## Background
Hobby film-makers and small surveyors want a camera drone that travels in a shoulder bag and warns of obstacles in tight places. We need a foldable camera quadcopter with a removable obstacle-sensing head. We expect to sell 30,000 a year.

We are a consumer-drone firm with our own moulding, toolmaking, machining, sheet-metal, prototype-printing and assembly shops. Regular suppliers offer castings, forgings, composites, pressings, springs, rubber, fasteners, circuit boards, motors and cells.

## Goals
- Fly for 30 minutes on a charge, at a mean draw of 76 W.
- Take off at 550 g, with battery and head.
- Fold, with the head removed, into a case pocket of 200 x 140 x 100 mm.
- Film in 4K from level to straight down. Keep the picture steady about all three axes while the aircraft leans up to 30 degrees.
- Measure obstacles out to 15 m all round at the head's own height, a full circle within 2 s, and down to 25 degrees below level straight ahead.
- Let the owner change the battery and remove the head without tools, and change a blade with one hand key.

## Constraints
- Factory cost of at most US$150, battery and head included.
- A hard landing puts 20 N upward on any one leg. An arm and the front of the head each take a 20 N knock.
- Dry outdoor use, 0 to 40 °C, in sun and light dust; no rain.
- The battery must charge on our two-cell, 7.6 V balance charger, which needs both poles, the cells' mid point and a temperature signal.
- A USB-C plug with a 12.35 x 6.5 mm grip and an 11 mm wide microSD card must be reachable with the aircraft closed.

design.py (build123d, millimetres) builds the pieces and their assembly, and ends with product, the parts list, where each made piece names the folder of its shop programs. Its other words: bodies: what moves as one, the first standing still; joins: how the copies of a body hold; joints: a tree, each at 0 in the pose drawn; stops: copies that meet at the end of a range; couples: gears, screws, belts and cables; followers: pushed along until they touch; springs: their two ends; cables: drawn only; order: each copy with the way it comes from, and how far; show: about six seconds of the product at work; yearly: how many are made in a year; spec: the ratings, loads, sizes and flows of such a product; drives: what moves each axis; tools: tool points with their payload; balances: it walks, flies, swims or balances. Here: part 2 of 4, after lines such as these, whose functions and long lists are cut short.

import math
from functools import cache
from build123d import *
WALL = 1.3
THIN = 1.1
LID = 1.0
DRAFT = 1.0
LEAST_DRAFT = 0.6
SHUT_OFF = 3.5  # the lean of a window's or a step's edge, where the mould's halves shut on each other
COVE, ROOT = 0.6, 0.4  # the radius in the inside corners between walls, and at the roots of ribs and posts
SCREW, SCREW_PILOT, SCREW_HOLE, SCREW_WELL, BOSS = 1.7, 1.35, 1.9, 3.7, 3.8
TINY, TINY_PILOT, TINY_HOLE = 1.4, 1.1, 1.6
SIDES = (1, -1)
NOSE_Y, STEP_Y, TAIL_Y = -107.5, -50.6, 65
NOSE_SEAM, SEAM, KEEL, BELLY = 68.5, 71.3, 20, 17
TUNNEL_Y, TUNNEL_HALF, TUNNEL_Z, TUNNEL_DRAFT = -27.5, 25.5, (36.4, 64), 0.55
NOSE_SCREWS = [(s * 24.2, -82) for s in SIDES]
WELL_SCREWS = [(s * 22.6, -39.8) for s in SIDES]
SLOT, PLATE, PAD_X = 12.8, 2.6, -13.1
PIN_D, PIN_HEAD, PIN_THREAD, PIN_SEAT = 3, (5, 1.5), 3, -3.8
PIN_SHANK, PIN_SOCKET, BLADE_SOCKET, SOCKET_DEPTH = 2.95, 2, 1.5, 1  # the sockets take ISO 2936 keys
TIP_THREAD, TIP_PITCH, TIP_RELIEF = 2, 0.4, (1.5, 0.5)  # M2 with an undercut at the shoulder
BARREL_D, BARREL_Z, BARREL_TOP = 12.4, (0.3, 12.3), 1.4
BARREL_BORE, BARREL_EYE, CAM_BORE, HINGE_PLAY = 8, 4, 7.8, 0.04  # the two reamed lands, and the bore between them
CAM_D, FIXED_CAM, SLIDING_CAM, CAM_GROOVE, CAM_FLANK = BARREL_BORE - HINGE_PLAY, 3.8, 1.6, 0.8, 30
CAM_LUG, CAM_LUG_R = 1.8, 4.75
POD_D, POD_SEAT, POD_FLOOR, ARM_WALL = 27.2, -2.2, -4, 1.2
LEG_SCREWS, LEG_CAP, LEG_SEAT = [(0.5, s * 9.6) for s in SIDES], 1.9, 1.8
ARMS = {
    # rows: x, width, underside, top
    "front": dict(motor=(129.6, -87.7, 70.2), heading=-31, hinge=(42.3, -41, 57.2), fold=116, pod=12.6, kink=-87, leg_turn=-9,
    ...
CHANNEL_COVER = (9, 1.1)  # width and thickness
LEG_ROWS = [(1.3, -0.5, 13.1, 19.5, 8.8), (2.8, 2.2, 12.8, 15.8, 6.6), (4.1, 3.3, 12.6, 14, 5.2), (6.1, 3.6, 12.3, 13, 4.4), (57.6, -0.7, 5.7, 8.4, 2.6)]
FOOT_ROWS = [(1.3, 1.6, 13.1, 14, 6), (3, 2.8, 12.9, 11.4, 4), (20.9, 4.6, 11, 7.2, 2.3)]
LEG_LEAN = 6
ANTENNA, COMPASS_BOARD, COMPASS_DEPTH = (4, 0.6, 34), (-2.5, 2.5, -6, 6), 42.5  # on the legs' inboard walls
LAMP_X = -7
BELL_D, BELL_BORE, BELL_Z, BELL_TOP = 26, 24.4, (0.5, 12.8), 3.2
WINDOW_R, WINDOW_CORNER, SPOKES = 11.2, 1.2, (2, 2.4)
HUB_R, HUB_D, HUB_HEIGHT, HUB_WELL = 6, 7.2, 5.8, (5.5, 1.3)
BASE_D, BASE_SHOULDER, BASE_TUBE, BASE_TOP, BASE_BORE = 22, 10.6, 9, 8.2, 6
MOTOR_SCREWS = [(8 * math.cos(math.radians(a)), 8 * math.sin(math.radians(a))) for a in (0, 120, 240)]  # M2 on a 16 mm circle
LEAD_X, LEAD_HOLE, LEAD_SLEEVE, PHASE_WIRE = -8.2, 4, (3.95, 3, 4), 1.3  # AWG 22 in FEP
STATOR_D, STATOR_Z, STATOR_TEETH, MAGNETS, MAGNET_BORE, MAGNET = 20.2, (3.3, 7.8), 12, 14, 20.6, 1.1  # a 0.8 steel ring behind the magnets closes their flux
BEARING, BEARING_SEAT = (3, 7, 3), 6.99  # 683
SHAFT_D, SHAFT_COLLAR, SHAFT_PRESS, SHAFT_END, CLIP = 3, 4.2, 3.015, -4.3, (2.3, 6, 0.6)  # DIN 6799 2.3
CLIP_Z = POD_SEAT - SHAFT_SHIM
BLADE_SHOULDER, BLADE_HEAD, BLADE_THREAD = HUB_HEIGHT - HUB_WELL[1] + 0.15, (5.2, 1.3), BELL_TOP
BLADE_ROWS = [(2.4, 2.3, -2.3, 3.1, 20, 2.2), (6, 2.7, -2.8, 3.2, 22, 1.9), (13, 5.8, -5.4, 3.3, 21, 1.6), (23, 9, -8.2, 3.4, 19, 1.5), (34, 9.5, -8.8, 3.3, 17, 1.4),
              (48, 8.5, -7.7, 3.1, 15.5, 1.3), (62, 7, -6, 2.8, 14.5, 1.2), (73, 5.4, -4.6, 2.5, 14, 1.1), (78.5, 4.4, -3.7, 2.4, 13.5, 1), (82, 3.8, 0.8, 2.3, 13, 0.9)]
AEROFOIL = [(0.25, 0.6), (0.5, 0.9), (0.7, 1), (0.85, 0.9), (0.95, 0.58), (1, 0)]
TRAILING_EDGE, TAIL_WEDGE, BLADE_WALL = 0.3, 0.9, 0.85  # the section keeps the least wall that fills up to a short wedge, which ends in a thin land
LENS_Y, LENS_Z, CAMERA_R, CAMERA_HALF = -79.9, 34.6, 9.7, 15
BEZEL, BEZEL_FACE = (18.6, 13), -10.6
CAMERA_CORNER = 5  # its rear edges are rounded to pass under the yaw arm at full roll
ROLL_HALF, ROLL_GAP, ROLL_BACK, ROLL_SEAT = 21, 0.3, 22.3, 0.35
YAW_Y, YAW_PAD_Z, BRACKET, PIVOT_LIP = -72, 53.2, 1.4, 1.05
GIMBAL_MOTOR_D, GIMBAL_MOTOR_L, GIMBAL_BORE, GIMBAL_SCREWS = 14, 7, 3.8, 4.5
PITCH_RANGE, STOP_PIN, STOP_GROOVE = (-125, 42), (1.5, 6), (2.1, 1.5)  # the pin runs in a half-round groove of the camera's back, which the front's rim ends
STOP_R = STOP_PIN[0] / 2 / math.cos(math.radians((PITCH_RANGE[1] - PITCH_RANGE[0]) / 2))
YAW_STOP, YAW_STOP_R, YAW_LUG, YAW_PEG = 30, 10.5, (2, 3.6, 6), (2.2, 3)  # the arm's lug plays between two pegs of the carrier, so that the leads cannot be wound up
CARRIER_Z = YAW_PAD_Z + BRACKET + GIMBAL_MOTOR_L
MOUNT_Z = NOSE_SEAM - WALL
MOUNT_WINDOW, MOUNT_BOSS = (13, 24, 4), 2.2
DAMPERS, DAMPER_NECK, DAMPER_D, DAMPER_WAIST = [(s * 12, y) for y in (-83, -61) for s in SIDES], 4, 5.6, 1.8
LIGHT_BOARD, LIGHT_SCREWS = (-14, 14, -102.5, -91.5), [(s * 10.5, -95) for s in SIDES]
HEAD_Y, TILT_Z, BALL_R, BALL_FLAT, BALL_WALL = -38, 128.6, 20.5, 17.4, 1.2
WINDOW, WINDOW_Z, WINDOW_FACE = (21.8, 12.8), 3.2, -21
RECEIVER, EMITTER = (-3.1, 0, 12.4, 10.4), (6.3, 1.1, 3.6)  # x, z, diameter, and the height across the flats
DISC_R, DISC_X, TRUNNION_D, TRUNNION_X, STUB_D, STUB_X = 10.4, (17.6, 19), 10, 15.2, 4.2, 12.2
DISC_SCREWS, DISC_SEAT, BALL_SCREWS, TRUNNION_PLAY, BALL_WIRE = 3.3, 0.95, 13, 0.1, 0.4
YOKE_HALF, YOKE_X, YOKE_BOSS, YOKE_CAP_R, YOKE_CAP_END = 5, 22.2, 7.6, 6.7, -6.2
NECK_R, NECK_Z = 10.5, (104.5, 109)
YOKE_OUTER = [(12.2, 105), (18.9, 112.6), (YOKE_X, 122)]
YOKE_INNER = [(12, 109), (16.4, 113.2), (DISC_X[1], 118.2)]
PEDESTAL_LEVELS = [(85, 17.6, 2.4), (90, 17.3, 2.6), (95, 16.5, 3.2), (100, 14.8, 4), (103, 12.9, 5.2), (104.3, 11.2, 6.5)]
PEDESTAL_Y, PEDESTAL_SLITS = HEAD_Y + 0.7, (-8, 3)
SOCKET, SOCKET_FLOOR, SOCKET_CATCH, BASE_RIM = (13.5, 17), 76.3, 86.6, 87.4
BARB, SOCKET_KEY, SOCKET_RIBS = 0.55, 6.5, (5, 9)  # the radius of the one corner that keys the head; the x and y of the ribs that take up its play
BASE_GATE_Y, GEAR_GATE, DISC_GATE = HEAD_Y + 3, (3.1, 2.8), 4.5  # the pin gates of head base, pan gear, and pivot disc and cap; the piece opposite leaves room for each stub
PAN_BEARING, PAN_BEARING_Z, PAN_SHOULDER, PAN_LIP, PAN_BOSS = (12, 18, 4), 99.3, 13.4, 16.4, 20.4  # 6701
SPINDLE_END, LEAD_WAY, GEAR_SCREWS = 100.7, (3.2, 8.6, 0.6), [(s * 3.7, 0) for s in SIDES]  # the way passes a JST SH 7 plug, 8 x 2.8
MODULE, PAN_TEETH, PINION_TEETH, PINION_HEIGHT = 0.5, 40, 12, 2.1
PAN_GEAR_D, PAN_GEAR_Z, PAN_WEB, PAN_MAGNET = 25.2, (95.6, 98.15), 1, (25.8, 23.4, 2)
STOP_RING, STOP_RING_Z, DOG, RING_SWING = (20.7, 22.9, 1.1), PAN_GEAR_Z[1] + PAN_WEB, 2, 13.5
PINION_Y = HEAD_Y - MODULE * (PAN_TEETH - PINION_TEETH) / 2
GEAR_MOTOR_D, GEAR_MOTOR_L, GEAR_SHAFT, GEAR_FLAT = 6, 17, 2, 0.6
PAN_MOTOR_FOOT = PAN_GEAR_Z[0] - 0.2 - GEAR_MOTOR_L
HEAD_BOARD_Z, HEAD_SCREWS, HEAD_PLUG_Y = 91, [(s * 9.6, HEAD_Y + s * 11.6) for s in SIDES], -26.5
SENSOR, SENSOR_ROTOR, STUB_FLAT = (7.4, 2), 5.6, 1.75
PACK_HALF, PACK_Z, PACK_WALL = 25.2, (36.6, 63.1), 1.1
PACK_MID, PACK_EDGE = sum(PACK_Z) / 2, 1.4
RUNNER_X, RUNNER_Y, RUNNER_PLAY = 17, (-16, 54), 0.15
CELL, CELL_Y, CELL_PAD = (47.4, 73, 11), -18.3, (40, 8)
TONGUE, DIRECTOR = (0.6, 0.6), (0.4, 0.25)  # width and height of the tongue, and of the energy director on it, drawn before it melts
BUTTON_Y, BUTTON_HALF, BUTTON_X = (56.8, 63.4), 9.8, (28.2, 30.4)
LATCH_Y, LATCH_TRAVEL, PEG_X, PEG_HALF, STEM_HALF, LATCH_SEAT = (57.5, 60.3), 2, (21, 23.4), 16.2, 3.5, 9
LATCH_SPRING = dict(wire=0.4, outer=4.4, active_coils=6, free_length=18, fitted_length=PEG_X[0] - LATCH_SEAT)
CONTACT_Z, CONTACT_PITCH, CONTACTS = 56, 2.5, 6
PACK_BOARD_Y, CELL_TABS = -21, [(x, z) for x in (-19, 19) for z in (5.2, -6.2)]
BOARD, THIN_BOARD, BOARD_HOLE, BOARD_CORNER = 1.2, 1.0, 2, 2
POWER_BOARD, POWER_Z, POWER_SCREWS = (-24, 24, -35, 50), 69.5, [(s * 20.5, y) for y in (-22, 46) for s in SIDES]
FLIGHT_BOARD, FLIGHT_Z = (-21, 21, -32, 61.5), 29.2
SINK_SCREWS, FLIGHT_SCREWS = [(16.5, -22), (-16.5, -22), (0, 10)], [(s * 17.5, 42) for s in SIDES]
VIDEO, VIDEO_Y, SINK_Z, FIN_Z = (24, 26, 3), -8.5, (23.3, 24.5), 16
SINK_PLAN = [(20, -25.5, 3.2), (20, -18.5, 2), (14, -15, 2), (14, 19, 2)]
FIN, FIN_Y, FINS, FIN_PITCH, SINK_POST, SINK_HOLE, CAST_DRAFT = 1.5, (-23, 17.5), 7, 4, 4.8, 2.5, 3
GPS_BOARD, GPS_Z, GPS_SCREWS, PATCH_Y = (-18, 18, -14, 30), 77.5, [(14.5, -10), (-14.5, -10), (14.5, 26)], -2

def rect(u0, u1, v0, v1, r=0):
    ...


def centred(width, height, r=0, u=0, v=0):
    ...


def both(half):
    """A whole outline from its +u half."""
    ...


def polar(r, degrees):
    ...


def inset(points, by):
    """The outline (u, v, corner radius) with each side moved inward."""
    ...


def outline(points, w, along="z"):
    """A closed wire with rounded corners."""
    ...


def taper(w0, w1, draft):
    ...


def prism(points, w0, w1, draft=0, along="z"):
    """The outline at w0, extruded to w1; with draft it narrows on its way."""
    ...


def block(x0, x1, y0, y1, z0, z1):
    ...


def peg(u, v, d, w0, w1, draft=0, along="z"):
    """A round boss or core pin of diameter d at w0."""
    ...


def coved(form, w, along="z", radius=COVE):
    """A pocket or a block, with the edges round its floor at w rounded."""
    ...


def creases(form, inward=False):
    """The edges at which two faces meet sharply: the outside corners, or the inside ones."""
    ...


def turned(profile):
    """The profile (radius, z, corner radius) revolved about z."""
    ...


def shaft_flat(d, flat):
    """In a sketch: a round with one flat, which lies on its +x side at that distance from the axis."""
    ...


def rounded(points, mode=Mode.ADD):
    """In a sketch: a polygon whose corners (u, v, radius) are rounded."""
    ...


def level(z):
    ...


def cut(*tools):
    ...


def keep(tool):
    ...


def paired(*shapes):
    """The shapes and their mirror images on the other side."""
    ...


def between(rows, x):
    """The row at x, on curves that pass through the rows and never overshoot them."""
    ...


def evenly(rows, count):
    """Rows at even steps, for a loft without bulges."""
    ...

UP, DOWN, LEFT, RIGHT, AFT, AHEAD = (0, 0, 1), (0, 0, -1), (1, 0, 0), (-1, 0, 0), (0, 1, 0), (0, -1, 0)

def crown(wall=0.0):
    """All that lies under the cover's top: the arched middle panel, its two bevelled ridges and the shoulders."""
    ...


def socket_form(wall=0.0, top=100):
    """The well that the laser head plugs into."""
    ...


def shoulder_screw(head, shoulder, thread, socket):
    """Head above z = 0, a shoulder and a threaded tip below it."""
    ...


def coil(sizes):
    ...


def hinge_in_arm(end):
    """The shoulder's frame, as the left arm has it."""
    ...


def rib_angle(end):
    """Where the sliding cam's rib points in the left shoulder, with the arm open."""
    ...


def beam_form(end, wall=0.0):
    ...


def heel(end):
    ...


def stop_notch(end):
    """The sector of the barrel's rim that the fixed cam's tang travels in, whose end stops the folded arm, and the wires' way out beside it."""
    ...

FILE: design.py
def barrel_bore(end, reamed):
    """The bore with the keyways of the sliding cam's lugs, and the lands that run on the fixed cam and on the sleeve."""
    land, top = FIXED_CAM + 0.4, BARREL_Z[1] - BARREL_TOP
    keyways = prism(centred(2 * CAM_LUG_R + 0.2, CAM_LUG + 0.05), FIXED_CAM + CAM_GROOVE + SLIDING_CAM + 0.4, -1, -LEAST_DRAFT).rotate(Axis.Z, rib_angle(end))
    bore = peg(0, 0, CAM_BORE + 2 * taper(-1, land, LEAST_DRAFT), -1, top, LEAST_DRAFT)
    lands = [peg(0, 0, BARREL_BORE, -1, land), peg(0, 0, BARREL_EYE, 0, SLOT)] if reamed else [peg(0, 0, BARREL_EYE - 0.2, 0, SLOT)]
    return [bore, keyways, *lands]


def cover_seat(end, x):
    """The height of the channel cover's inner face at a screw."""
    return between(ARMS[end]["rows"], x)[2] + CHANNEL_COVER[1] + 1.6


@cache
def left_arm(end, reamed):
    arm, hinge = ARMS[end], hinge_in_arm(end)
    depth, r, leg = arm["pod"], POD_D / 2, Rot(0, 0, arm["leg_turn"])
    with BuildPart() as part:
        add(beam_form(end))
        add(turned([(0, 0), (r, 0, 0.3), (r + taper(0, depth, DRAFT), -depth), (0, -depth)]))
        add(hinge * turned([(0, BARREL_Z[0]), (BARREL_D / 2, BARREL_Z[0]), (BARREL_D / 2 - 0.2, BARREL_Z[1], 0.6), (0, BARREL_Z[1])]))
        add(hinge * heel(end))
        # The channel, the pod's two cups and the barrel's inside
        past_barrel = hinge * Rot(0, 0, -arm["fold"] / 11) * prism(rect(5.2, 120, -60, 60), -15, 20, LEAST_DRAFT)
        cut(beam_form(end, ARM_WALL) & past_barrel.cut(peg(0, 0, POD_D - 0.6, POD_FLOOR, 20)))
        cut(coved(peg(0, 0, POD_D - 2 * ARM_WALL, POD_SEAT, 1), POD_SEAT), coved(peg(0, 0, POD_D - 2 * ARM_WALL, POD_FLOOR, -depth - 1, -DRAFT), POD_FLOOR))
        add([leg * peg(x, y, BOSS - 0.3, -depth + LEG_SEAT, POD_FLOOR + 0.3, -DRAFT) for x, y in LEG_SCREWS])
        add([leg * prism(centred(1, 2.4, 0, x, math.copysign(11.9, y)), -depth + LEG_SEAT + 0.3, POD_FLOOR + 0.3, -DRAFT) for x, y in LEG_SCREWS])
        add([peg(x, 0, BOSS - 0.3, cover_seat(end, x), between(arm["rows"], x)[3] - 0.6, -DRAFT) for x in arm["screws"]])
        cut(*(leg * peg(x, y, SCREW_PILOT, -depth, -depth + LEG_SEAT + 4.4) for x, y in LEG_SCREWS))
        cut(*(peg(x, 0, SCREW_PILOT, cover_seat(end, x), cover_seat(end, x) + 4.4) for x in arm["screws"]))
        cut(peg(0, 0, 7.5, -5, 0), peg(LEAD_X, 0, LEAD_HOLE + 1, -5, 0), *(peg(x, y, 2.2, -5, 0) for x, y in MOTOR_SCREWS))
        cut(*(hinge * tool for tool in barrel_bore(end, reamed)))
        cut(*(hinge * tool for tool in stop_notch(end)))
    return part.part


def right_arm(end, reamed):
    with BuildPart() as part:
        add(left_arm(end, reamed))
        mirror(about=Plane.XZ, mode=Mode.REPLACE)
    return part.part


def make_front_left_arm(reamed=True):
    return left_arm("front", reamed)


def make_front_right_arm(reamed=True):
    return right_arm("front", reamed)


def make_rear_left_arm(reamed=True):
    return left_arm("rear", reamed)


def make_rear_right_arm(reamed=True):
    return right_arm("rear", reamed)


def channel_side(end, lift=0.0):
    return [(x, between(ARMS[end]["rows"], x)[2] + lift) for x in ARMS[end]["cover"]]


@cache
def channel_cover(end):
    width, thick = CHANNEL_COVER
    with BuildPart() as cover:
        add(prism([*channel_side(end, 0.1), *reversed(channel_side(end, 0.1 + thick))], -width / 2, width / 2, 0, "y"))
        for x in ARMS[end]["screws"]:
            seat = cover_seat(end, x)
            add(peg(x, 0, 5.4, seat, seat - 3, -DRAFT) - prism([*channel_side(end, 0.6), *reversed(channel_side(end, -5))], -9, 9, 0, "y"))
            cut(peg(x, 0, SCREW_WELL - 0.2, seat - thick, seat - 5), peg(x, 0, SCREW_HOLE, seat - 2, seat + 1))
    return cover.part


def make_front_channel_cover():
    return channel_cover("front")


def make_rear_channel_cover():
    return channel_cover("rear")


def leg_form(rows, wall=0.0):
    """A leg or foot with the dish that closes the pod, from the pod's rim at z = 0."""
    r = POD_D / 2 + 0.2
    dish = turned([(0, wall), (r - wall * 0.9, wall), (r - 0.35 - wall, -LEG_CAP + wall, 1.5 - wall), (0, -LEG_CAP + wall)])
    levels = [max(-depth, -rows[-1][0] + wall) + wall * 0.9 * (k == 0) for k, (depth, *_) in enumerate(rows)]
    sections = [outline(inset([(u0, -width / 2, 1.8), (u1, -width / 2, corner), (u1, width / 2, corner), (u0, width / 2, 1.8)], wall), z) for z, (_, u0, u1, width, corner) in zip(levels, rows)]
    return dish.fuse(Solid.make_loft(sections, ruled=True))


def pod_cap(rows, lean):
    with BuildPart() as cap:
        add(leg_form(rows))
        cut(leg_form(rows, THIN))
        # Screw wells and the lamp's seat
        add([peg(x, y, 5.6, LEG_SEAT, -1.5, -lean - DRAFT) & peg(0, 0, POD_D - 2 * ARM_WALL - 0.2, -2, 3).fuse(peg(0, 0, POD_D - 1.2, -2, -0.05)) for x, y in LEG_SCREWS])
        cut(*(peg(x, y, SCREW_WELL - 0.3, LEG_SEAT - THIN, -3.5, -lean - DRAFT) for x, y in LEG_SCREWS), *(peg(x, y, SCREW_HOLE, LEG_SEAT - THIN - 0.1, 3, -lean) for x, y in LEG_SCREWS))
        cut(peg(LAMP_X, 0, 3.05, -LEG_CAP - 0.1, 0, -lean))
    return cap.part


@cache
def make_leg():
    return pod_cap(LEG_ROWS, LEG_LEAN + 0.5)


@cache
def make_foot():
    return pod_cap(FOOT_ROWS, 0)


# ================================================================ motors and blades
@cache
def make_motor_base():
    seat, bore, bottom = BEARING_SEAT / 2, BASE_BORE / 2, POD_SEAT
    with BuildPart() as base:
        with BuildSketch(Plane.XZ):
            Polygon((seat + 0.2, bottom), (BASE_D / 2 - 0.2, bottom), (BASE_D / 2, bottom + 0.2), (BASE_D / 2, 0), (BASE_SHOULDER / 2, 0), (BASE_SHOULDER / 2, STATOR_Z[0]),
                    (BASE_TUBE / 2 - 0.02, STATOR_Z[0]), (BASE_TUBE / 2 - 0.02, BASE_TOP - 0.3), (BASE_TUBE / 2 - 0.32, BASE_TOP), (seat + 0.2, BASE_TOP), (seat, BASE_TOP - 0.2),
                    (seat, BASE_TOP - BEARING[2]), (bore, BASE_TOP - BEARING[2]), (bore, bottom + BEARING[2]), (seat, bottom + BEARING[2]), (seat, bottom + 0.2), align=None)
        revolve(axis=Axis.Z)
        with Locations(*MOTOR_SCREWS):
            Hole(1)
        with Locations((LEAD_X, 0)):
            Hole(LEAD_HOLE / 2)
    return base.part


@cache
def bell_window():
    with BuildSketch() as window:
        Circle(WINDOW_R)
        with Locations(SPOKES):
            Rectangle(WINDOW_R, WINDOW_R, align=Align.MIN, mode=Mode.INTERSECT)
        fillet(window.vertices(), WINDOW_CORNER)
    return window.sketch


@cache
def make_bell():
    low, high = BELL_Z
    with BuildPart() as bell:
        with BuildSketch(Plane.XZ):
            Polygon((SHAFT_D / 2, high), (SHAFT_D / 2, high - BELL_TOP + 0.3), (SHAFT_D / 2 + 0.3, high - BELL_TOP), (BELL_BORE / 2, high - BELL_TOP), (BELL_BORE / 2, low + 0.3), (BELL_BORE / 2 + 0.3, low),
                    (BELL_D / 2, low), (BELL_D / 2, high - 0.4), (BELL_D / 2 - 0.4, high), align=None)
        revolve(axis=Axis.Z)
        with BuildSketch(Plane.XY.offset(high)):
            add(bell_window())
            mirror(about=Plane.YZ)
            mirror(about=Plane.XZ)
        extrude(amount=-BELL_TOP, mode=Mode.SUBTRACT)
        with GridLocations(2 * HUB_R, 0, 2, 1):
            Hole(TIP_THREAD / 2)
    return bell.part


def shaft_profile():
    r, groove, under = SHAFT_D / 2, CLIP[0] / 2, BELL_Z[1] - BELL_TOP
    return [(0, SHAFT_END), (r - 0.3, SHAFT_END), (r, SHAFT_END + 0.3), (r, CLIP_Z - CLIP[2] - 0.05), (groove, CLIP_Z - CLIP[2] - 0.05), (groove, CLIP_Z), (r, CLIP_Z),
            (r, BASE_TOP), (SHAFT_COLLAR / 2, BASE_TOP), (SHAFT_COLLAR / 2, under), (SHAFT_PRESS / 2, under), (SHAFT_PRESS / 2, BELL_Z[1] - 0.3), (r - 0.2, BELL_Z[1]), (0, BELL_Z[1])]


@cache
def make_motor_shaft():
    with BuildPart() as shaft:
        with BuildSketch(Plane.XZ):
            rounded(shaft_profile())
        revolve(axis=Axis.Z)
    return shaft.part


def blade_sections():
    """For each station the points of the upper and the lower face, from the trailing to the leading edge."""
    for x, lead, trail, z, pitch, thick in [*evenly(BLADE_ROWS[:-1], 17), between(BLADE_ROWS, BLADE_ROWS[-1][0] - 1.5), BLADE_ROWS[-1]]:
        chord, slope, faces = lead - trail, math.tan(math.radians(pitch)), []
        section = [(0, TRAILING_EDGE), (min(TAIL_WEDGE / chord, 0.17), BLADE_WALL), *((t, max(thick * fill, BLADE_WALL if t < 0.7 else 0)) for t, fill in AEROFOIL)]
        for way in SIDES:
            faces.append([Vector(x, trail + t * chord, z + (trail + t * chord) * slope + 0.04 * chord * (4 * t * (1 - t) - 0.6) + way * across / 2) for t, across in section])
        yield faces


def aerofoil(upper, lower):
    """Both faces leave the thin trailing edge and meet in a round nose."""
    faces = [Edge.make_spline(face, [face[1] - face[0], Vector(0, 0, -way)]) for face, way in zip((upper, lower), SIDES)]
    return Wire([*faces, Edge.make_line(lower[0], upper[0])])


@cache
def make_anticlockwise_blade():
    sections = [aerofoil(*faces) for faces in blade_sections()]
    with BuildPart() as blade:
        add(Solid.make_loft(sections))
        with BuildSketch(Plane.XZ):
            rounded([(0, 0), (HUB_D / 2 - 0.05, 0, 0.3), (HUB_D / 2, HUB_HEIGHT / 2), (HUB_D / 2 - 0.05, HUB_HEIGHT, 0.4), (0, HUB_HEIGHT)])
        revolve(axis=Axis.Z)
        with Locations((0, 0, HUB_HEIGHT)):
            CounterBoreHole((PIN_D + 0.1) / 2, HUB_WELL[0] / 2, HUB_WELL[1], HUB_HEIGHT + 1)
    return blade.part


@cache
def make_clockwise_blade():
    with BuildPart() as blade:
        add(make_anticlockwise_blade())
        mirror(about=Plane.XZ, mode=Mode.REPLACE)
    return blade.part


@cache
def make_blade_screw():
    return shoulder_screw(BLADE_HEAD, BLADE_SHOULDER, BLADE_THREAD, BLADE_SOCKET)


# ================================================================ gimbal
def mount_plan():
    (nose_x, nose_y), (well_x, well_y) = NOSE_SCREWS[0], WELL_SCREWS[0]
    return both([(14.5, -99, 3), (nose_x + 2.8, nose_y - 3, 3), (nose_x + 2.8, nose_y + 3, 2), (19.5, -75, 3), (19.5, -50, 3), (well_x + 3, well_y - 4, 2),
                 (well_x + 3, well_y + 3, 2), (well_x - 4, well_y + 3, 2), (13, -54, 3)])


@cache
def make_gimbal_mount():
    with BuildPart() as mount:
        with BuildSketch(level(MOUNT_Z)):
            rounded(mount_plan())
            with Locations((0, YAW_Y)):
                RectangleRounded(*MOUNT_WINDOW, mode=Mode.SUBTRACT)
        extrude(amount=WALL)
        with BuildSketch(level(NOSE_SEAM + MOUNT_BOSS)):
            with Locations(*LIGHT_SCREWS):
                Circle(BOSS / 2 - 0.3)
        extrude(amount=-MOUNT_BOSS - 0.1, taper=-DRAFT)
        for places, d in ((DAMPERS, DAMPER_NECK), (NOSE_SCREWS + WELL_SCREWS, SCREW_HOLE), (LIGHT_SCREWS, TINY_PILOT)):
            with Locations(level(NOSE_SEAM)), Locations(*places):
                Hole(d / 2)
    return mount.part


@cache
def make_damper():  # in 30 Shore A its waist tunes the gimbal to 25 to 50 Hz, under the rotors' 100
    neck, r, waist, height = DAMPER_NECK / 2, DAMPER_D / 2, DAMPER_WAIST / 2, MOUNT_Z + WALL - CARRIER_Z
    half = [(0, -THIN, 0), (neck + 0.3, -THIN, 0), (r, -0.4, 0), (r, 0, 0), (neck, 0, 0), (neck, WALL, 0), (r, WALL, 0), (r, WALL + 0.5, 0), (waist, WALL + 0.8, 0.6)]
    with BuildPart() as damper:
        with BuildSketch(Plane.XZ):
            rounded([*half, *((x, height - z, corner) for x, z, corner in reversed(half))])
        revolve(axis=Axis.Z)
    return damper.part


def motor_holes(u, v, w0, w1, along):
    """Clearance for a gimbal motor's two M1.6 screws and for the lead through its shaft."""
    return [peg(u, v, GIMBAL_BORE + 0.6, w0, w1, 0, along), *(peg(u + s * GIMBAL_SCREWS, v, 1.8, w0, w1, 0, along) for s in SIDES)]


@cache
def make_gimbal_carrier():
    x, (front, rear) = DAMPERS[0][0], (DAMPERS[0][1], DAMPERS[2][1])
    reach = (YAW_LUG[0] + YAW_PEG[0]) / 2 - taper(0, GIMBAL_MOTOR_L, DRAFT)
    along, across = polar(YAW_STOP_R, YAW_STOP + math.degrees(math.asin(reach / YAW_STOP_R)))
    with BuildPart() as carrier:
        with BuildSketch(level(CARRIER_Z)):
            rounded(both([(x + 4, front - 4, 3.9), (x + 4, front + 3.5, 3), (9, YAW_Y, 5), (x + 4, rear - 3.5, 3), (x + 4, rear + 4, 3.9)]))
        extrude(amount=WALL)
        with BuildSketch(level(CARRIER_Z)):  # the yaw's stop pegs, fore and aft so that the carrier fits either way round
            with Locations((0, YAW_Y)), GridLocations(2 * across, 2 * along, 2, 2):
                Circle(YAW_PEG[0] / 2)
        extrude(amount=-YAW_PEG[1], taper=DRAFT)
        fillet(creases(carrier.part, inward=True), ROOT)
        with BuildSketch(level(CARRIER_Z + 0.1)):  # the rim that centres the yaw motor
            with Locations((0, YAW_Y)):
                Circle(GIMBAL_MOTOR_D / 2 + 0.1 + THIN)
                Circle(GIMBAL_MOTOR_D / 2 + 0.1, mode=Mode.SUBTRACT)
        extrude(amount=-THIN)
        cut(*motor_holes(0, YAW_Y, CARRIER_Z - 1, CARRIER_Z + 2, "z"))
        with Locations(level(CARRIER_Z)), Locations(*DAMPERS):
            Hole(DAMPER_NECK / 2)
    return carrier.part


ROLL_ROTOR_Y = LENS_Y + ROLL_BACK
ROLL_STATOR_Y = ROLL_ROTOR_Y + GIMBAL_MOTOR_L

@cache
def make_yaw_arm():
    r, back, top = GIMBAL_MOTOR_D / 2 + 0.5, ROLL_STATOR_Y + BRACKET, YAW_PAD_Z + BRACKET
    lean = taper(0, r, LEAST_DRAFT)
    with BuildPart() as arm:
        add(prism([(YAW_Y - r, YAW_PAD_Z + lean), (ROLL_STATOR_Y, YAW_PAD_Z - 3 * lean, 1.5), (ROLL_STATOR_Y, LENS_Z - r), (back, LENS_Z - r), (back, top, 3.1), (YAW_Y - r, top)], -r, r, 0, "x"))
        keep(prism(both([(r, YAW_Y - r, r - 0.1), (r - 0.1, back + 1)]), LENS_Z - r - 1, top + 1))
        keep(prism(both([(r - 0.8, LENS_Z - r, r - 1), (r + 0.3, top + 1)]), YAW_Y - r - 1, back + 1, 0, "y"))
        gusset = prism([(ROLL_STATOR_Y + 0.5, YAW_PAD_Z + 0.5), (ROLL_STATOR_Y - 7, YAW_PAD_Z + 0.5), (ROLL_STATOR_Y + 0.5, YAW_PAD_Z - 7)], 0, r, 0, "x")
        add(paired(gusset & prism(rect(3.4, 4.7, LENS_Z, top), ROLL_STATOR_Y + 0.6, ROLL_STATOR_Y - 8, LEAST_DRAFT, "y")))
        with BuildSketch(level(top)):  # the yaw's stop lug
            with Locations((0, YAW_Y + YAW_STOP_R)):
                RectangleRounded(*YAW_LUG[:2], COVE)
        extrude(amount=YAW_LUG[2], taper=DRAFT)
        fillet([edge for edge in creases(arm.part, inward=True) if abs(edge.center().Z - top) < 0.01], ROOT)
        cut(*motor_holes(0, YAW_Y, YAW_PAD_Z - 1, top + 1, "z"), *motor_holes(0, LENS_Z, ROLL_STATOR_Y - 1, back + 1, "y"))
        cut(peg(0, YAW_PAD_Z - 5, GIMBAL_BORE + 0.6, ROLL_STATOR_Y - 1, back + 1, 0, "y"))
    return arm.part


def housing_side(by=0.0):
    """A side housing of the roll yoke, as seen along the pitch axis, about that axis."""
    return inset([(-CAMERA_R, -CAMERA_R, CAMERA_R - 0.05), (ROLL_BACK - 5.5, -CAMERA_R, 2), (ROLL_BACK - 5.5, CAMERA_R, 2), (-CAMERA_R, CAMERA_R, CAMERA_R - 0.05)], by)


def either_way(plan, reach, draft):
    """The plan at z = 0, drafted both up and down from there."""
    return prism(plan, 0, reach, draft).fuse(prism(plan, 0, -reach, draft))


def pitch_motor_holes():
    span = CAMERA_HALF - 0.7, CAMERA_HALF + 2.7
    return [*motor_holes(0, 0, *span, "x"), prism(centred(4.5, 4.4, 1.2, ROLL_BACK - 9.5, 0), *span, 0, "x")]


def stop_pin_place():
    """Its y and z from the pitch axis."""
    return polar(STOP_R, -sum(PITCH_RANGE) / 2)


def pin_holes():
    return [peg(y, z, d + 0.05, 0.7 - CAMERA_HALF, -ROLL_HALF, 0, "x") for y, z, d in ((0, 0, BEARING[0]), (*stop_pin_place(), STOP_PIN[0]))]


def roll_seat(reach=1.0):
    """A flat seat, whose rim centres the roll motor."""
    return peg(0, 0, GIMBAL_MOTOR_D + 0.1, ROLL_BACK, ROLL_BACK + reach, 0, "y")


@cache
def make_roll_yoke():
    """About the crossing of the roll and pitch axes."""
    inner, floor, bridge = CAMERA_HALF + ROLL_GAP, CAMERA_HALF + ROLL_GAP + 1.4, ROLL_BACK - BRACKET
    plan = both([(ROLL_HALF, -12), (ROLL_HALF, ROLL_BACK + ROLL_SEAT, 6.5)])
    side = [(-CAMERA_R, -CAMERA_R, CAMERA_R - 0.05), (ROLL_BACK + 1, -CAMERA_R, 2), (ROLL_BACK + 1, CAMERA_R, 2), (-CAMERA_R, CAMERA_R, CAMERA_R - 0.05)]
    with BuildPart() as yoke:
        add(prism(side, -ROLL_HALF - 1, ROLL_HALF + 1, 0, "x"))
        keep(either_way(plan, 11, LEAST_DRAFT))
        cut(either_way(both([(inner + 0.1, -13), (inner + 0.1, bridge, 3.5)]), 11, -LEAST_DRAFT))
        # The motors' flat seats, pockets under the lids, the pins' hubs and the leads' way
        add(prism(centred(GIMBAL_MOTOR_D, 5.6, 1), inner, inner + 0.5, 0, "x"))
        cut(roll_seat())
        pocket = prism(housing_side(1.4), ROLL_HALF + 0.1, floor, LEAST_DRAFT, "x")
        cut(*paired(coved(pocket, floor, "x"), prism(housing_side(LID - 0.05), ROLL_HALF - LID, ROLL_HALF + 1, 0, "x")))
        add([peg(y, z, d, -floor + 0.1, -ROLL_HALF + 1.1, DRAFT, "x") for y, z, d in ((0, 0, 6), (*stop_pin_place(), 3.8))])
        cut(*pitch_motor_holes(), *pin_holes(), *motor_holes(0, 0, bridge - 1, ROLL_BACK + 1, "y"))
    return yoke.part


@cache
def make_yoke_lid():
    with BuildPart() as lid:
        with BuildSketch():
            rounded(housing_side(LID))
        extrude(amount=LID)
    return lid.part


def camera_form(wall=0.0):
    """About the pitch axis: a barrel in front, a box behind, and the bezel. Both halves are drafted from y = 0."""
    r, half = CAMERA_R - 0.05 - wall, CAMERA_HALF - wall
    barrel = peg(0, 0, 2 * r, -half - 1, half + 1, 0, "x")
    box = prism([(0, -r + 0.4), (10.5 - wall, -r + 0.9, CAMERA_CORNER - wall), (10.5 - wall, r - 0.9, CAMERA_CORNER - wall), (0, r - 0.4)], -half - 1, half + 1, 0, "x")
    bezel = prism(inset(centred(*BEZEL, 4.4), wall), BEZEL_FACE + wall * 1.2, -4, -7, "y")
    return barrel.fuse(box, bezel) & prism(both([(half - 0.15, -13), (half, 0), (half - 0.15, 13)]), -12, 12)


PITCH_MOTOR_X = CAMERA_HALF + ROLL_GAP - GIMBAL_MOTOR_L


def camera_bores():
    return [peg(0, 0, GIMBAL_MOTOR_D + 0.8, PITCH_MOTOR_X + 3, CAMERA_HALF + 1, 0, "x"), peg(0, 0, 5.4, -CAMERA_HALF - 1, -CAMERA_HALF + 2, 0, "x")]


@cache
def camera_shell():
    with BuildPart() as shell:
        add(camera_form())
        cut(camera_form(THIN))
        # Cradles of the motor and the bearing
        inside = camera_form(THIN / 2)
        add([inside & Pos(x, 0, 0) * prism(both([(half + 0.35, -12), (half, 0), (half + 0.35, 12)]), -12, 12) for x, half in ((PITCH_MOTOR_X + 1.35, 0.5), (-CAMERA_HALF + 2.2, 1.6))])
        cut(peg(0, 0, GIMBAL_MOTOR_D + 0.06, PITCH_MOTOR_X, PITCH_MOTOR_X + 3, 0, "x"), peg(0, 0, BEARING[1] + 0.04, -CAMERA_HALF + PIVOT_LIP, -CAMERA_HALF + 4.5, 0, "x"))
        cut(*camera_bores())
    return shell.part


@cache
def make_camera_front():
    with BuildPart() as front:
        add(camera_shell() & block(-20, 20, -20, 0, -20, 20))
        add(peg(0, 0, 11.8, BEZEL_FACE + 0.5, BEZEL_FACE + 3.7, DRAFT, "y"))
        cut(prism(inset(centred(*BEZEL, 4.4), 1), BEZEL_FACE - 1, BEZEL_FACE + 0.25, 0, "y"))
        cut(*(peg(0, 0, 10.4 - 1.1 * k, BEZEL_FACE - 1, BEZEL_FACE + 0.65 + 0.4 * k, 0, "y") for k in range(5)), peg(0, 0, 5.1, BEZEL_FACE, 0, 0, "y"))
        cut(peg(0, 0, 7.2, BEZEL_FACE + 3.2, 0, 0, "y"))
    return front.part


def stop_groove():
    (width, depth), side = STOP_GROOVE, -CAMERA_HALF
    return peg(0, 0, 2 * STOP_R + width, side + depth, side - 1, -CAST_DRAFT, "x") - peg(0, 0, 2 * STOP_R - width, side + depth, side - 1, CAST_DRAFT, "x")


@cache
def make_camera_back():
    """Aluminium: the module is bonded on its three ribs with heat-conducting adhesive, and loses its heat through it."""
    with BuildPart() as back:
        add(camera_shell() & block(-20, 20, 0, 20, -20, 20))
        add([prism(rect(-5, 5, z - 0.55, z + 0.55), 2.5, 10, -DRAFT, "y") for z in (-4.5, 0, 4.5)])
        cut(stop_groove())
    return back.part


# ================================================================ laser head
def ball_form(wall=0.0):
    """About the tilt axis: a sphere with a flat at each pivot, and the window's hood."""
    flat = BALL_FLAT - wall
    ball = Solid.make_sphere(BALL_R - wall, Plane.YZ, -90, 90) & prism(both([(flat - 0.3, -24), (flat, 0), (flat - 0.3, 24)]), -24, 24)
    return ball.fuse(prism(inset(centred(WINDOW[0] + 2, WINDOW[1] + 2, 3.4, 0, WINDOW_Z), wall), WINDOW_FACE + wall * 1.75, -8, -6, "y"))


def trunnion_bore():
    return peg(0, 0, TRUNNION_D + TRUNNION_PLAY, -BALL_R, BALL_R, 0, "x")


@cache
def ball_shell():
    with BuildPart() as shell:
        add(ball_form())
        cut(ball_form(BALL_WALL))
        cut(trunnion_bore())
    return shell.part


@cache
def make_ball_front():
    with BuildPart() as front:
        add(ball_shell() & block(-25, 25, -25, 0, -25, 25))
        add([peg(0, s * BALL_SCREWS, BOSS, 0, -20, -LEAST_DRAFT, "y") & ball_form(BALL_WALL / 2) for s in SIDES])
        cut(*(peg(0, s * BALL_SCREWS, SCREW_PILOT, 1, -5.5, 0, "y") for s in SIDES))
        cut(prism(centred(*WINDOW, 2.4, 0, WINDOW_Z), WINDOW_FACE - 1, WINDOW_FACE + 0.1 + LID, 0, "y"), prism(centred(WINDOW[0] - 1.6, WINDOW[1] - 1.2, 1.6, 0, WINDOW_Z), WINDOW_FACE, WINDOW_FACE + 3, 0, "y"))
    return front.part


TILT_MOTOR_X = STUB_X - 0.5


@cache
def make_ball_back():
    inside = ball_form(BALL_WALL / 2)
    with BuildPart() as back:
        add(ball_shell() & block(-25, 25, 0, 25, -25, 25))
        # Screw wells, and cradles in which the tilt motor and its sensor are bedded in silicone, so that only the trunnions carry the ball
        add([peg(0, s * BALL_SCREWS, SCREW_WELL + 2, 0, 20, -LEAST_DRAFT, "y") & inside for s in SIDES])
        add([prism(centred(1, 9, 0, x, 0), 0, 20, -0.5, "y") & inside for x in (TILT_MOTOR_X - 2, TILT_MOTOR_X - GEAR_MOTOR_L + 2, -STUB_X + 0.1)])
        cut(*(peg(0, s * BALL_SCREWS, SCREW_WELL, 1.3, 21, -LEAST_DRAFT, "y") for s in SIDES), *(peg(0, s * BALL_SCREWS, SCREW_HOLE, -1, 2, 0, "y") for s in SIDES))
        cut(peg(0, 0, GEAR_MOTOR_D + 0.2, TILT_MOTOR_X - GEAR_MOTOR_L, TILT_MOTOR_X, 0, "x"), peg(0, 0, STUB_D + 0.6, -STUB_X - 2, -STUB_X + 2, 0, "x"))
    return back.part


def apertures(by, w0, w1):
    (x, z, d, flats), (small_x, small_z, small_d) = RECEIVER, EMITTER
    return [peg(x, z, d - by, w0, w1, 0, "y") & block(-20, 20, -30, 30, z - (flats - by) / 2, z + (flats - by) / 2), peg(small_x, small_z, small_d - by, w0, w1, 0, "y")]


@cache
def make_head_window():
    with BuildPart() as window:
        with BuildSketch(Plane.XZ):
            RectangleRounded(WINDOW[0] - 0.1, WINDOW[1] - 0.1, 2.4)
        extrude(amount=-LID)
        cut(*apertures(0, -1, 2))
    return window.part


@cache
def make_pivot_disc():
    """Along z from the stub's end; -y is down."""
    stub, face, back = TRUNNION_X - STUB_X, DISC_X[0] - STUB_X, DISC_X[1] - STUB_X
    with BuildPart() as disc:
        with BuildSketch(Plane.XZ):
            rounded([(0, 0), (STUB_D / 2 - 0.3, 0), (STUB_D / 2, 0.3), (STUB_D / 2, stub), (TRUNNION_D / 2 - 0.3, stub), (TRUNNION_D / 2, stub + 0.3), (TRUNNION_D / 2, face),
                     (DISC_R, face), (DISC_R, back, 0.9), (0, back)])
        revolve(axis=Axis.Z)
        # The angle sensor's flat, the motor shaft's seat, the screws' pilots and the wires' way
        cut(block(STUB_FLAT, 5, -5, 5, -1, stub))
        with BuildSketch():
            shaft_flat(GEAR_SHAFT + TRUNNION_PLAY, GEAR_FLAT + 0.03)
        extrude(amount=back, mode=Mode.SUBTRACT)
        with GridLocations(2 * DISC_SCREWS, 0, 2, 1):
            Hole(TINY_PILOT / 2)
        cut(prism(rect(-1.6, 1.6, -DISC_R - 1, 1.6), back - 0.6, back + 1), peg(0, 0, 3.1, back + 0.1, back - 2, 12))
    return disc.part


def yoke_band(curve, low, high):
    """Half of the yoke's front view, closed at the middle."""
    start, through, end = (Vector(x, 0, z) for x, z in curve)
    half = [Edge.make_line((0, 0, low), (start.X - 1.5, 0, low)), Edge.make_line((start.X - 1.5, 0, low), start), Edge.make_three_point_arc(start, through, end),
            Edge.make_line(end, (end.X + high, 0, 140)), Edge.make_line((end.X + high, 0, 140), (0, 0, 140)), Edge.make_line((0, 0, 140), (0, 0, low))]
    return Solid.extrude(Face(Wire(half)), (0, 30, 0)).translate((0, -15, 0))


def yoke_cap_plan(by=0.0):
    r = YOKE_CAP_R - by
    tail = prism([(-YOKE_HALF + 0.9 + by, TILT_Z + YOKE_CAP_END + by), (YOKE_HALF - 0.9 - by, TILT_Z + YOKE_CAP_END + by), (r - 1.3, TILT_Z - 2), (1.3 - r, TILT_Z - 2)], YOKE_X - LID, YOKE_X + 1, 0, "x")
    return peg(0, TILT_Z, 2 * r, YOKE_X - LID, YOKE_X + 1, 0, "x").fuse(tail) - block(0, 30, -10, 10, 100, TILT_Z + YOKE_CAP_END + by)


def yoke_inside():
    return paired(yoke_band(YOKE_INNER, NECK_Z[1] - 0.05, 0.05))


def lead_way(by=0.0):
    return prism(inset(centred(*LEAD_WAY), -by), SPINDLE_END - 0.1, NECK_Z[1], -LEAST_DRAFT)


def yoke_reliefs():
    """The dish under the ball; and the wires' way up the spindle and along the fork."""
    return [Pos(0, 0, TILT_Z) * Solid.make_sphere(BALL_R + 0.6) & block(-12, 12, -12, 12, 100, 112), lead_way(),
            Pos(0, 0, TILT_Z) * peg(0, 0, 2 * BALL_R + 3, -1.55, 1.55, 0, "y") & block(-DISC_X[1] + 0.02, DISC_X[1] - 0.02, -2, 2, 100, 121)]


def gear_pilots():
    """For the gear's screws, and a dimple for its gate's stub."""
    return [*(peg(x, y, TINY_PILOT, SPINDLE_END - 1, SPINDLE_END + 4.6) for x, y in GEAR_SCREWS), peg(*GEAR_GATE, 2.3, SPINDLE_END - 0.1, SPINDLE_END + 0.6, 10)]


@cache
def make_head_yoke():
    """About the pan axis."""
    (low, high), spindle, seat = NECK_Z, PAN_BEARING[0] / 2, PAN_BEARING_Z + PAN_BEARING[2]
    with BuildPart() as yoke:
        side = prism([(-YOKE_HALF - 0.2, low), (YOKE_HALF + 0.2, low), (YOKE_HALF + 0.2, TILT_Z), (-YOKE_HALF - 0.2, TILT_Z)], 0, 24, LEAST_DRAFT, "x").fuse(peg(0, TILT_Z, 2 * YOKE_BOSS + 0.2, 16, 24, DRAFT, "x"))
        add(paired(side & yoke_band(YOKE_OUTER, low + 0.1, 0)))
        cut(*yoke_inside())
        add(turned([(0, high), (NECK_R, high, 0.3), (NECK_R, low + 0.15, 0.4), (PAN_SHOULDER / 2, low), (PAN_SHOULDER / 2, seat), (spindle, seat), (spindle, SPINDLE_END + 0.3),
                    (spindle - 0.3, SPINDLE_END), (0, SPINDLE_END)]))
        for relief in yoke_reliefs():
            cut(relief)
        # The gear's and the pivots' screws
        cut(*gear_pilots())
        cut(*paired(yoke_cap_plan(), *(peg(s * DISC_SCREWS, TILT_Z, 3.1, DISC_X[1] + DISC_SEAT, YOKE_X, 0, "x") for s in SIDES), *(peg(s * DISC_SCREWS, TILT_Z, TINY_HOLE, DISC_X[1] - 1, YOKE_X, 0, "x") for s in SIDES)))
        cut(*paired(peg(0, TILT_Z + DISC_GATE, 2.4, DISC_X[1] - 1, YOKE_X, 0, "x")))  # under the caps
    return yoke.part


@cache
def make_pivot_cap():
    with BuildPart() as cap:
        add(yoke_cap_plan(0.08).translate((-YOKE_X, 0, -TILT_Z)) & block(-2, 0, -10, 10, -10, 10))
    return cap.part


@cache
def pedestal_form(wall=0.0):
    rings = []
    for k, (z, half, corner) in enumerate(evenly(PEDESTAL_LEVELS[:-1], 8) + [[103.8, 12.1, 5.7], list(PEDESTAL_LEVELS[-1])]):
        half, corner, z = half - wall * (1.03 + 0.012 * k), max(corner - wall, 1), z - wall * (k / 9) ** 3
        bulge = (half - corner) * 7.5
        rings.append(outline([(x, y + PEDESTAL_Y, r) for x, y, r in both([(0, -1.1 * half, bulge), (half, -half, corner), (half, half, corner), (0, 1.1 * half, bulge)])], z))
    return Solid.make_loft(rings, ruled=False)


def pedestal_slits():
    return paired(*(prism(centred(4, 1.3, 0, 16.5, HEAD_Y + y), 84, 91.3 + y * 0.05, DRAFT) for y in PEDESTAL_SLITS))


@cache
def make_pedestal():
    top = PEDESTAL_LEVELS[-1][0]
    with BuildPart() as pedestal:
        add(pedestal_form())
        cut(Pos(0, 0, 0.1) * crown())
        cut(pedestal_form(BALL_WALL))
        # The bearing's seat under its lip, the screws' posts, and ribs that brace the seat and keep the stop ring down; the rear pair stops its finger
        inside, seat = pedestal_form(BALL_WALL / 2), PAN_BEARING_Z + PAN_BEARING[2]
        stop = Vector(STOP_RING[1] / 2, DOG / 2).rotate(Axis.Z, RING_SWING).Y
        ribs = [centred(40, 0.9), rect(-0.45, 0.45, -20, 0), *(rect(s * stop, s * (stop + 1.1), 0, 20) for s in SIDES)]
        add([peg(0, HEAD_Y, PAN_BOSS, PAN_BEARING_Z, top - 0.5, -DRAFT), *(peg(x, y, BOSS - 0.2, HEAD_BOARD_Z + THIN_BOARD, top, -DRAFT) & inside for x, y in HEAD_SCREWS)])
        add([Pos(0, HEAD_Y) * prism(rib, STOP_RING_Z + STOP_RING[2] + 0.2, top, -LEAST_DRAFT) & inside for rib in ribs])
        cut(peg(0, HEAD_Y, PAN_BEARING[1] + 0.1, PAN_BEARING_Z - 1, seat), peg(0, HEAD_Y, PAN_LIP, seat - 1, top + 1), peg(0, HEAD_Y, PAN_BEARING[1] + 0.5, PAN_BEARING_Z - 0.01, PAN_BEARING_Z + 1.5, 10))
        cut(*(peg(x, y, SCREW_PILOT, HEAD_BOARD_Z, HEAD_BOARD_Z + 5.8) for x, y in HEAD_SCREWS))
        cut(*pedestal_slits())
    return pedestal.part


def catch_slits():
    return paired(*(prism(centred(4, 1.1, 0, SOCKET[0], HEAD_Y + s * 4.8), SOCKET_FLOOR + THIN + COVE + 0.2, BASE_RIM + 1, -SHUT_OFF) for s in SIDES))


@cache
def make_head_base():
    floor, x, z = SOCKET_FLOOR + THIN, SOCKET[0] + taper(SOCKET_FLOOR, SOCKET_CATCH, DRAFT), SOCKET_CATCH - 0.03
    # The barb leads in at 25 degrees and lets go at 45
    barb = [(x - 0.5, z - BARB - 0.3 - (BARB + 0.5) / math.tan(math.radians(25))), (x + BARB, z - BARB - 0.3), (x + BARB, z - BARB), (x - 0.5, z + 0.5)]
    with BuildPart() as base:
        add(coved(socket_form(-0.15, BASE_RIM + 0.15).translate((0, 0, -0.15)), SOCKET_FLOOR))
        strips = [*(centred(1.2, 50, 0, s * SOCKET_RIBS[0], HEAD_Y) for s in SIDES), *(centred(50, 1.2, 0, 0, HEAD_Y + s * SOCKET_RIBS[1]) for s in SIDES)]
        add([prism(strip, SOCKET_FLOOR + 0.8, BASE_RIM) & socket_form(0.02) for strip in strips])  # crush ribs
        cut(coved(socket_form(-0.15 - THIN).translate((0, 0, -0.15)), floor))
        add([peg(0, PINION_Y, GEAR_MOTOR_D + 2.1, HEAD_BOARD_Z - 3, floor - 0.1, -LEAST_DRAFT), *(peg(x, y, SCREW_WELL + 1.9, HEAD_BOARD_Z, floor - 0.1, -LEAST_DRAFT) for x, y in HEAD_SCREWS)])
        add(paired(prism(barb, HEAD_Y - 3.5, HEAD_Y + 3.5, 0, "y")))
        cut(*catch_slits())
        # The pan motor stands on a ledge, and its leads leave under it through a slot
        cut(peg(0, PINION_Y, GEAR_MOTOR_D + 0.1, PAN_MOTOR_FOOT, HEAD_BOARD_Z, -0.5), peg(0, PINION_Y, GEAR_MOTOR_D - 1.6, floor, HEAD_BOARD_Z), prism(rect(0, 6, PINION_Y - 0.8, PINION_Y + 0.8), floor, HEAD_BOARD_Z, -DRAFT))
        cut(prism(centred(7.4, 5.4, 0.5, 0, HEAD_PLUG_Y), SOCKET_FLOOR - 1, floor + 1))
        cut(*(peg(x, y, SCREW_WELL - 0.2, HEAD_BOARD_Z - THIN, SOCKET_FLOOR - 1, -LEAST_DRAFT) for x, y in HEAD_SCREWS), *(peg(x, y, SCREW_HOLE, SOCKET_FLOOR, HEAD_BOARD_Z + 1) for x, y in HEAD_SCREWS))
    return base.part


def teeth(count, outer, inner, backlash, z, turn=0.0):
    """An involute gear's outline, 20 degrees, with a tooth on +x: between two radii, and thinned by the backlash."""
    pitch = MODULE * count / 2
    base, involute = pitch * math.cos(math.radians(20)), lambda a: math.tan(a) - a
    half = lambda r: math.degrees((math.pi * MODULE / 2 - backlash) / 2 / pitch + involute(math.radians(20)) - involute(math.acos(min(base / r, 1))))
    radii = [inner, (max(inner, base) + outer) / 2, outer]
    at = lambda r, angle: Vector(*polar(r, angle + turn), z)
    edges = []
    for k in range(count):
        up, down = ([at(r, 360 * k / count + way * half(r)) for r in rs] for way, rs in ((-1, radii), (1, radii[::-1])))
        edges += [Edge.make_three_point_arc(*up), Edge.make_line(up[-1], down[0]), Edge.make_three_point_arc(*down), Edge.make_line(down[-1], at(inner, 360 * (k + 1) / count - half(inner)))]
    return Face(Wire(edges))


GEAR_SEAT_Z = SPINDLE_END - THIN


@cache
def make_pan_gear():
    (low, high), top, hub = PAN_GEAR_Z, STOP_RING_Z, PAN_BEARING[0] / 2
    pitch, r, seat, step = MODULE * PAN_TEETH / 2, PAN_GEAR_D / 2, PAN_MAGNET[1] / 2 - 0.1, low + PAN_MAGNET[2]
    with BuildPart() as gear:
        with BuildSketch(Plane.XZ):
            rounded([(0, low), (seat - 0.2, low), (seat, low + 0.3), (seat, step), (r, step), (r, top), (PAN_SHOULDER / 2, top), (PAN_SHOULDER / 2, PAN_BEARING_Z), (hub, PAN_BEARING_Z),
                     (hub, SPINDLE_END - 0.3), (hub - 0.3, SPINDLE_END), (0, SPINDLE_END)])
        revolve(axis=Axis.Z)
        extrude(teeth(PAN_TEETH, pitch + 1.5 * MODULE, pitch - 0.7 * MODULE, -0.15, low), high - low, UP, mode=Mode.SUBTRACT)
        with BuildSketch(level(top)):  # the dog
            rounded(rect(-DOG / 2, DOG / 2, STOP_RING[1] / 2 + 0.15, r - 0.05))
        extrude(amount=STOP_RING[2])
        with BuildSketch(level(low)):
            RectangleRounded(*LEAD_WAY)
            with Locations(*GEAR_SCREWS):
                Circle(TINY_HOLE / 2)
        extrude(amount=SPINDLE_END - low, mode=Mode.SUBTRACT)
        with BuildSketch(level(low)):  # the screws' heads lie clear of the pinion
            SlotCenterToCenter(2 * GEAR_SCREWS[0][0], 2.9)
        extrude(amount=GEAR_SEAT_Z - low, mode=Mode.SUBTRACT)
    return gear.part


@cache
def make_stop_ring():
    inner, outer, height = STOP_RING
    with BuildPart() as part:
        with BuildSketch() as plan:
            Circle(outer / 2)
            Circle(inner / 2, mode=Mode.SUBTRACT)
        extrude(amount=height)
        with BuildSketch(level(height)):  # the finger, between the pedestal's ribs
            add(plan.sketch)
            Rectangle(DOG, outer, align=(Align.CENTER, Align.MIN), mode=Mode.INTERSECT)
        extrude(amount=1.4)
        with BuildSketch():  # the tab, which the gear's dog meets
            rounded(rect(-DOG / 2, DOG / 2, -PAN_GEAR_D / 2, 0.3 - outer / 2))
        extrude(amount=height)
    return part.part


@cache
def make_pan_pinion():
    pitch = MODULE * PINION_TEETH / 2
    with BuildPart() as pinion:
        extrude(teeth(PINION_TEETH, pitch + MODULE, pitch - 1.1 * MODULE, 0.05, 0), PINION_HEIGHT, UP)
        with BuildSketch():
            shaft_flat(GEAR_SHAFT - 0.06, GEAR_FLAT - 0.02)
        extrude(amount=PINION_HEIGHT, mode=Mode.SUBTRACT)
    return pinion.part


# ================================================================ battery
def pack_plan():
    return both([(PACK_HALF, TUNNEL_Y + 0.1, 1.6), (PACK_HALF, 51), (PACK_HALF + 0.9, 55), (PACK_HALF + 0.9, TAIL_Y - 0.2, 1.6)])


def pack_half(high, wall=0.0):
    """A half of the case from the seam at z = 0, with its wider tail."""
    return prism(inset(pack_plan(), wall), -wall, high - wall, LEAST_DRAFT)


def pack_rooms(wall_y):
    """The cells' room, and behind its wall one for each latch and one between their springs' seats."""
    (x, front, _), (_, bend, _), (wide, flare, _), (_, rear, _) = inset(pack_plan(), PACK_WALL + taper(0, PACK_WALL, LEAST_DRAFT))[:4]
    r = COVE + 0.2
    return [both([(x, front, r), (x, bend, 10), (x + (wide - x) * (wall_y - bend) / (flare - bend), wall_y, r)]), rect(1 - LATCH_SEAT, LATCH_SEAT - 1, wall_y + 1, rear, r),
            *(rect(s * (LATCH_SEAT + 1.1), s * wide, wall_y + 1, rear, r) for s in SIDES)]


def pack_notches(way):
    """Openings in the rim: for the latches' stems, and in the lid and the tray's tongue for the contacts and the key's tail."""
    half = CONTACTS * CONTACT_PITCH / 2 + 1.1
    stems = paired(prism(rect(PACK_HALF - 2, 30, LATCH_Y[0] - 0.11, LATCH_Y[1] + 0.11), STEM_HALF + 0.1, -1.5, -SHUT_OFF))
    contacts = prism(rect(-half, half, TUNNEL_Y - 1, TUNNEL_Y + 2), CONTACT_Z - PACK_MID + 2.9, -1.5, -SHUT_OFF)
    key = block(-4.5, 4.5, TAIL_Y - 3, TAIL_Y + 1, -1.5, 1.6)
    return [*stems, *(notch if way > 0 else notch & block(-20, 20, -40, 80, -1.5, 0) for notch in (contacts, key))]


def pack_band(outer, inner, z0, z1, draft=0):
    """A band round the seam, between two depths under the case's outside."""
    return prism(inset(pack_plan(), outer), z0, z1, draft) - prism(inset(pack_plan(), inner), z0, z1, -draft)


def pack_case(way):
    """The lid (way 1) or the tray (way -1), each drawn open side down. The tray's tongue is welded into the lid's step by ultrasound."""
    high, (front, rear) = PACK_Z[1] - PACK_MID, LATCH_Y
    with BuildPart() as case:
        add(coved(pack_half(high), high, radius=PACK_EDGE))
        wall_y = CELL_Y + CELL[1] + 0.4
        cut(*(coved(prism(plan, 0, high - PACK_WALL, LEAST_DRAFT), high - PACK_WALL) for plan in pack_rooms(wall_y)))
        ribs = [rect(s * (PACK_HALF - 2.6), s * (PACK_HALF - 0.7), y, y + 1) for s in SIDES for y in (PACK_BOARD_Y - 1.15, PACK_BOARD_Y + THIN_BOARD + 0.15)]
        add([prism(rib, 0, high - 0.5, -LEAST_DRAFT) for rib in ribs])
        middle = PACK_WALL - TONGUE[0] / 2
        if way > 0:
            cut(pack_band(PACK_WALL - TONGUE[0] - 0.03, PACK_WALL + 0.15, -1, TONGUE[1] + 0.05))
        else:
            add(pack_band(PACK_WALL - TONGUE[0], PACK_WALL, -TONGUE[1], 0))
            add(pack_band(middle - DIRECTOR[0] / 2, middle + DIRECTOR[0] / 2, -TONGUE[1], -TONGUE[1] - DIRECTOR[1], 35))
        # Runners, which follow the tunnel's taper
        crest = [(y, abs(TUNNEL_Z[way > 0] - PACK_MID) + taper(TUNNEL_Y, y, TUNNEL_DRAFT) - RUNNER_PLAY) for y in RUNNER_Y]
        runner = [(RUNNER_Y[0] - 6, high - 0.3), *crest, (RUNNER_Y[1] + 2, high - 0.3)]
        add(paired(prism(runner, RUNNER_X - 0.5, RUNNER_X + 0.5, 0, "x")))
        cut(*paired(peg(sum(LATCH_Y) / 2, 0, LATCH_SPRING["outer"] + 0.2, LATCH_SEAT, LATCH_SEAT + 2, 0, "x")))
        cut(*pack_notches(way), *paired(block(PEG_X[0] - LATCH_TRAVEL - 0.1, PEG_X[1], front - 0.1, rear + 0.1, 3, high + 1)))
        cut(block(-2, 2, wall_y - 1, wall_y + 2, -1, 2))
    return case.part


@cache
def make_battery_lid():
    return pack_case(1)


@cache
def make_battery_tray():
    return pack_case(-1)


@cache
def make_battery_latch():
    front, rear = LATCH_Y
    half = [(PEG_X[0], PEG_HALF), (PEG_X[1], PEG_HALF), (PEG_X[1], STEM_HALF), (BUTTON_X[0] + 0.5, STEM_HALF)]
    with BuildPart() as latch:
        with BuildSketch(Plane.XZ.offset(-rear)):  # the bolt and its stem
            rounded([*half, *((x, -z) for x, z in reversed(half))])
        extrude(amount=rear - front)
        with BuildSketch(Plane.YZ.offset(PEG_X[0])):  # the spring's peg
            with Locations(((front + rear) / 2, 0)):
                Circle(1.3)
        extrude(amount=-2)
        for by, x in ((0, BUTTON_X[0]), (0.05, BUTTON_X[1] - 0.8), (0.9, BUTTON_X[1])):  # the button
            with BuildSketch(Plane.YZ.offset(x)):
                rounded(inset(rect(*BUTTON_Y, -BUTTON_HALF, BUTTON_HALF, 1.4), by))
        loft(ruled=True)
    return latch.part


def make_latch_spring():
    return coil(LATCH_SPRING)


# ================================================================ boards and heat sink
def bare_board(size, holes, thickness):
    with BuildPart() as board:
        with BuildSketch():
            rounded(rect(*size, BOARD_CORNER))
        extrude(amount=thickness)
        for x, y, d in holes:
            with Locations((x, y)):
                Hole(d / 2)
    return board.part


def screw_holes(places, d=BOARD_HOLE):
    return [(x, y, d) for x, y in places]


HEAD_BOARD = (-13, 13, HEAD_Y - 14.6, HEAD_Y + 14.6)
PACK_BOARD = (-23.6, 23.6, -11.2, 11.2)
# outline, holes, thickness
BOARDS = {"power": (POWER_BOARD, screw_holes(POWER_SCREWS), BOARD),
          "flight": (FLIGHT_BOARD, screw_holes(SINK_SCREWS + FLIGHT_SCREWS), BOARD),
          "satellite": (GPS_BOARD, screw_holes(GPS_SCREWS), THIN_BOARD),
          "light": (LIGHT_BOARD, screw_holes(LIGHT_SCREWS, TINY_HOLE), THIN_BOARD),
          "head": (HEAD_BOARD, [*screw_holes(HEAD_SCREWS), (0, PINION_Y, 8.8)], THIN_BOARD),  # it passes the pinion and the ball's plug
          "compass": (COMPASS_BOARD, [], 0.8),
          "battery": (PACK_BOARD, [], THIN_BOARD)}


def make_power_board():
    return bare_board(*BOARDS["power"])


def make_flight_board():
    return bare_board(*BOARDS["flight"])


def make_satellite_board():
    return bare_board(*BOARDS["satellite"])


def make_light_board():
    return bare_board(*BOARDS["light"])


def make_head_board():
    return bare_board(*BOARDS["head"])


def make_compass_board():
    return bare_board(*BOARDS["compass"])


def make_battery_board():
    return bare_board(*BOARDS["battery"])


@cache
def make_heat_sink():
    low, high = SINK_Z
    with BuildPart() as sink:
        with BuildSketch(level(low)):
            rounded(both(SINK_PLAN))
        extrude(amount=high - low, taper=CAST_DRAFT)
        with BuildSketch(level(low + 0.1)):
            for k in range(FINS):
                x, screw = (k - (FINS - 1) / 2) * FIN_PITCH, SINK_SCREWS[2][1]
                for front, rear in [FIN_Y] if x else [(FIN_Y[0], screw - 2.5), (screw + 2.5, FIN_Y[1])]:
                    rounded(rect(x - FIN / 2, x + FIN / 2, front, rear, 0.6))
        extrude(amount=FIN_Z - low - 0.1, taper=CAST_DRAFT / 2)
        with BuildSketch(level(FLIGHT_Z - BOARD)):
            with Locations(*SINK_SCREWS):
                Circle(SINK_POST / 2)
        extrude(amount=high - 0.1 - FLIGHT_Z + BOARD, taper=-CAST_DRAFT)
        cut(*(peg(x, y, SINK_HOLE, low - 0.1, FLIGHT_Z, CAST_DRAFT / 2) for x, y in SINK_SCREWS))
    return sink.part


# ================================================================ bought parts
def cross_screw(d, profile):
    """A screw from its profile, which starts at the top of the head."""
    with BuildPart() as screw:
        with BuildSketch(Plane.XZ):
            rounded(profile)
        revolve(axis=Axis.Z)
        with BuildSketch(level(profile[0][1])):
            Rectangle(0.9 * d, 0.25 * d)
            Rectangle(0.25 * d, 0.9 * d)
        extrude(amount=-0.4 * d, mode=Mode.SUBTRACT)
    return screw.part
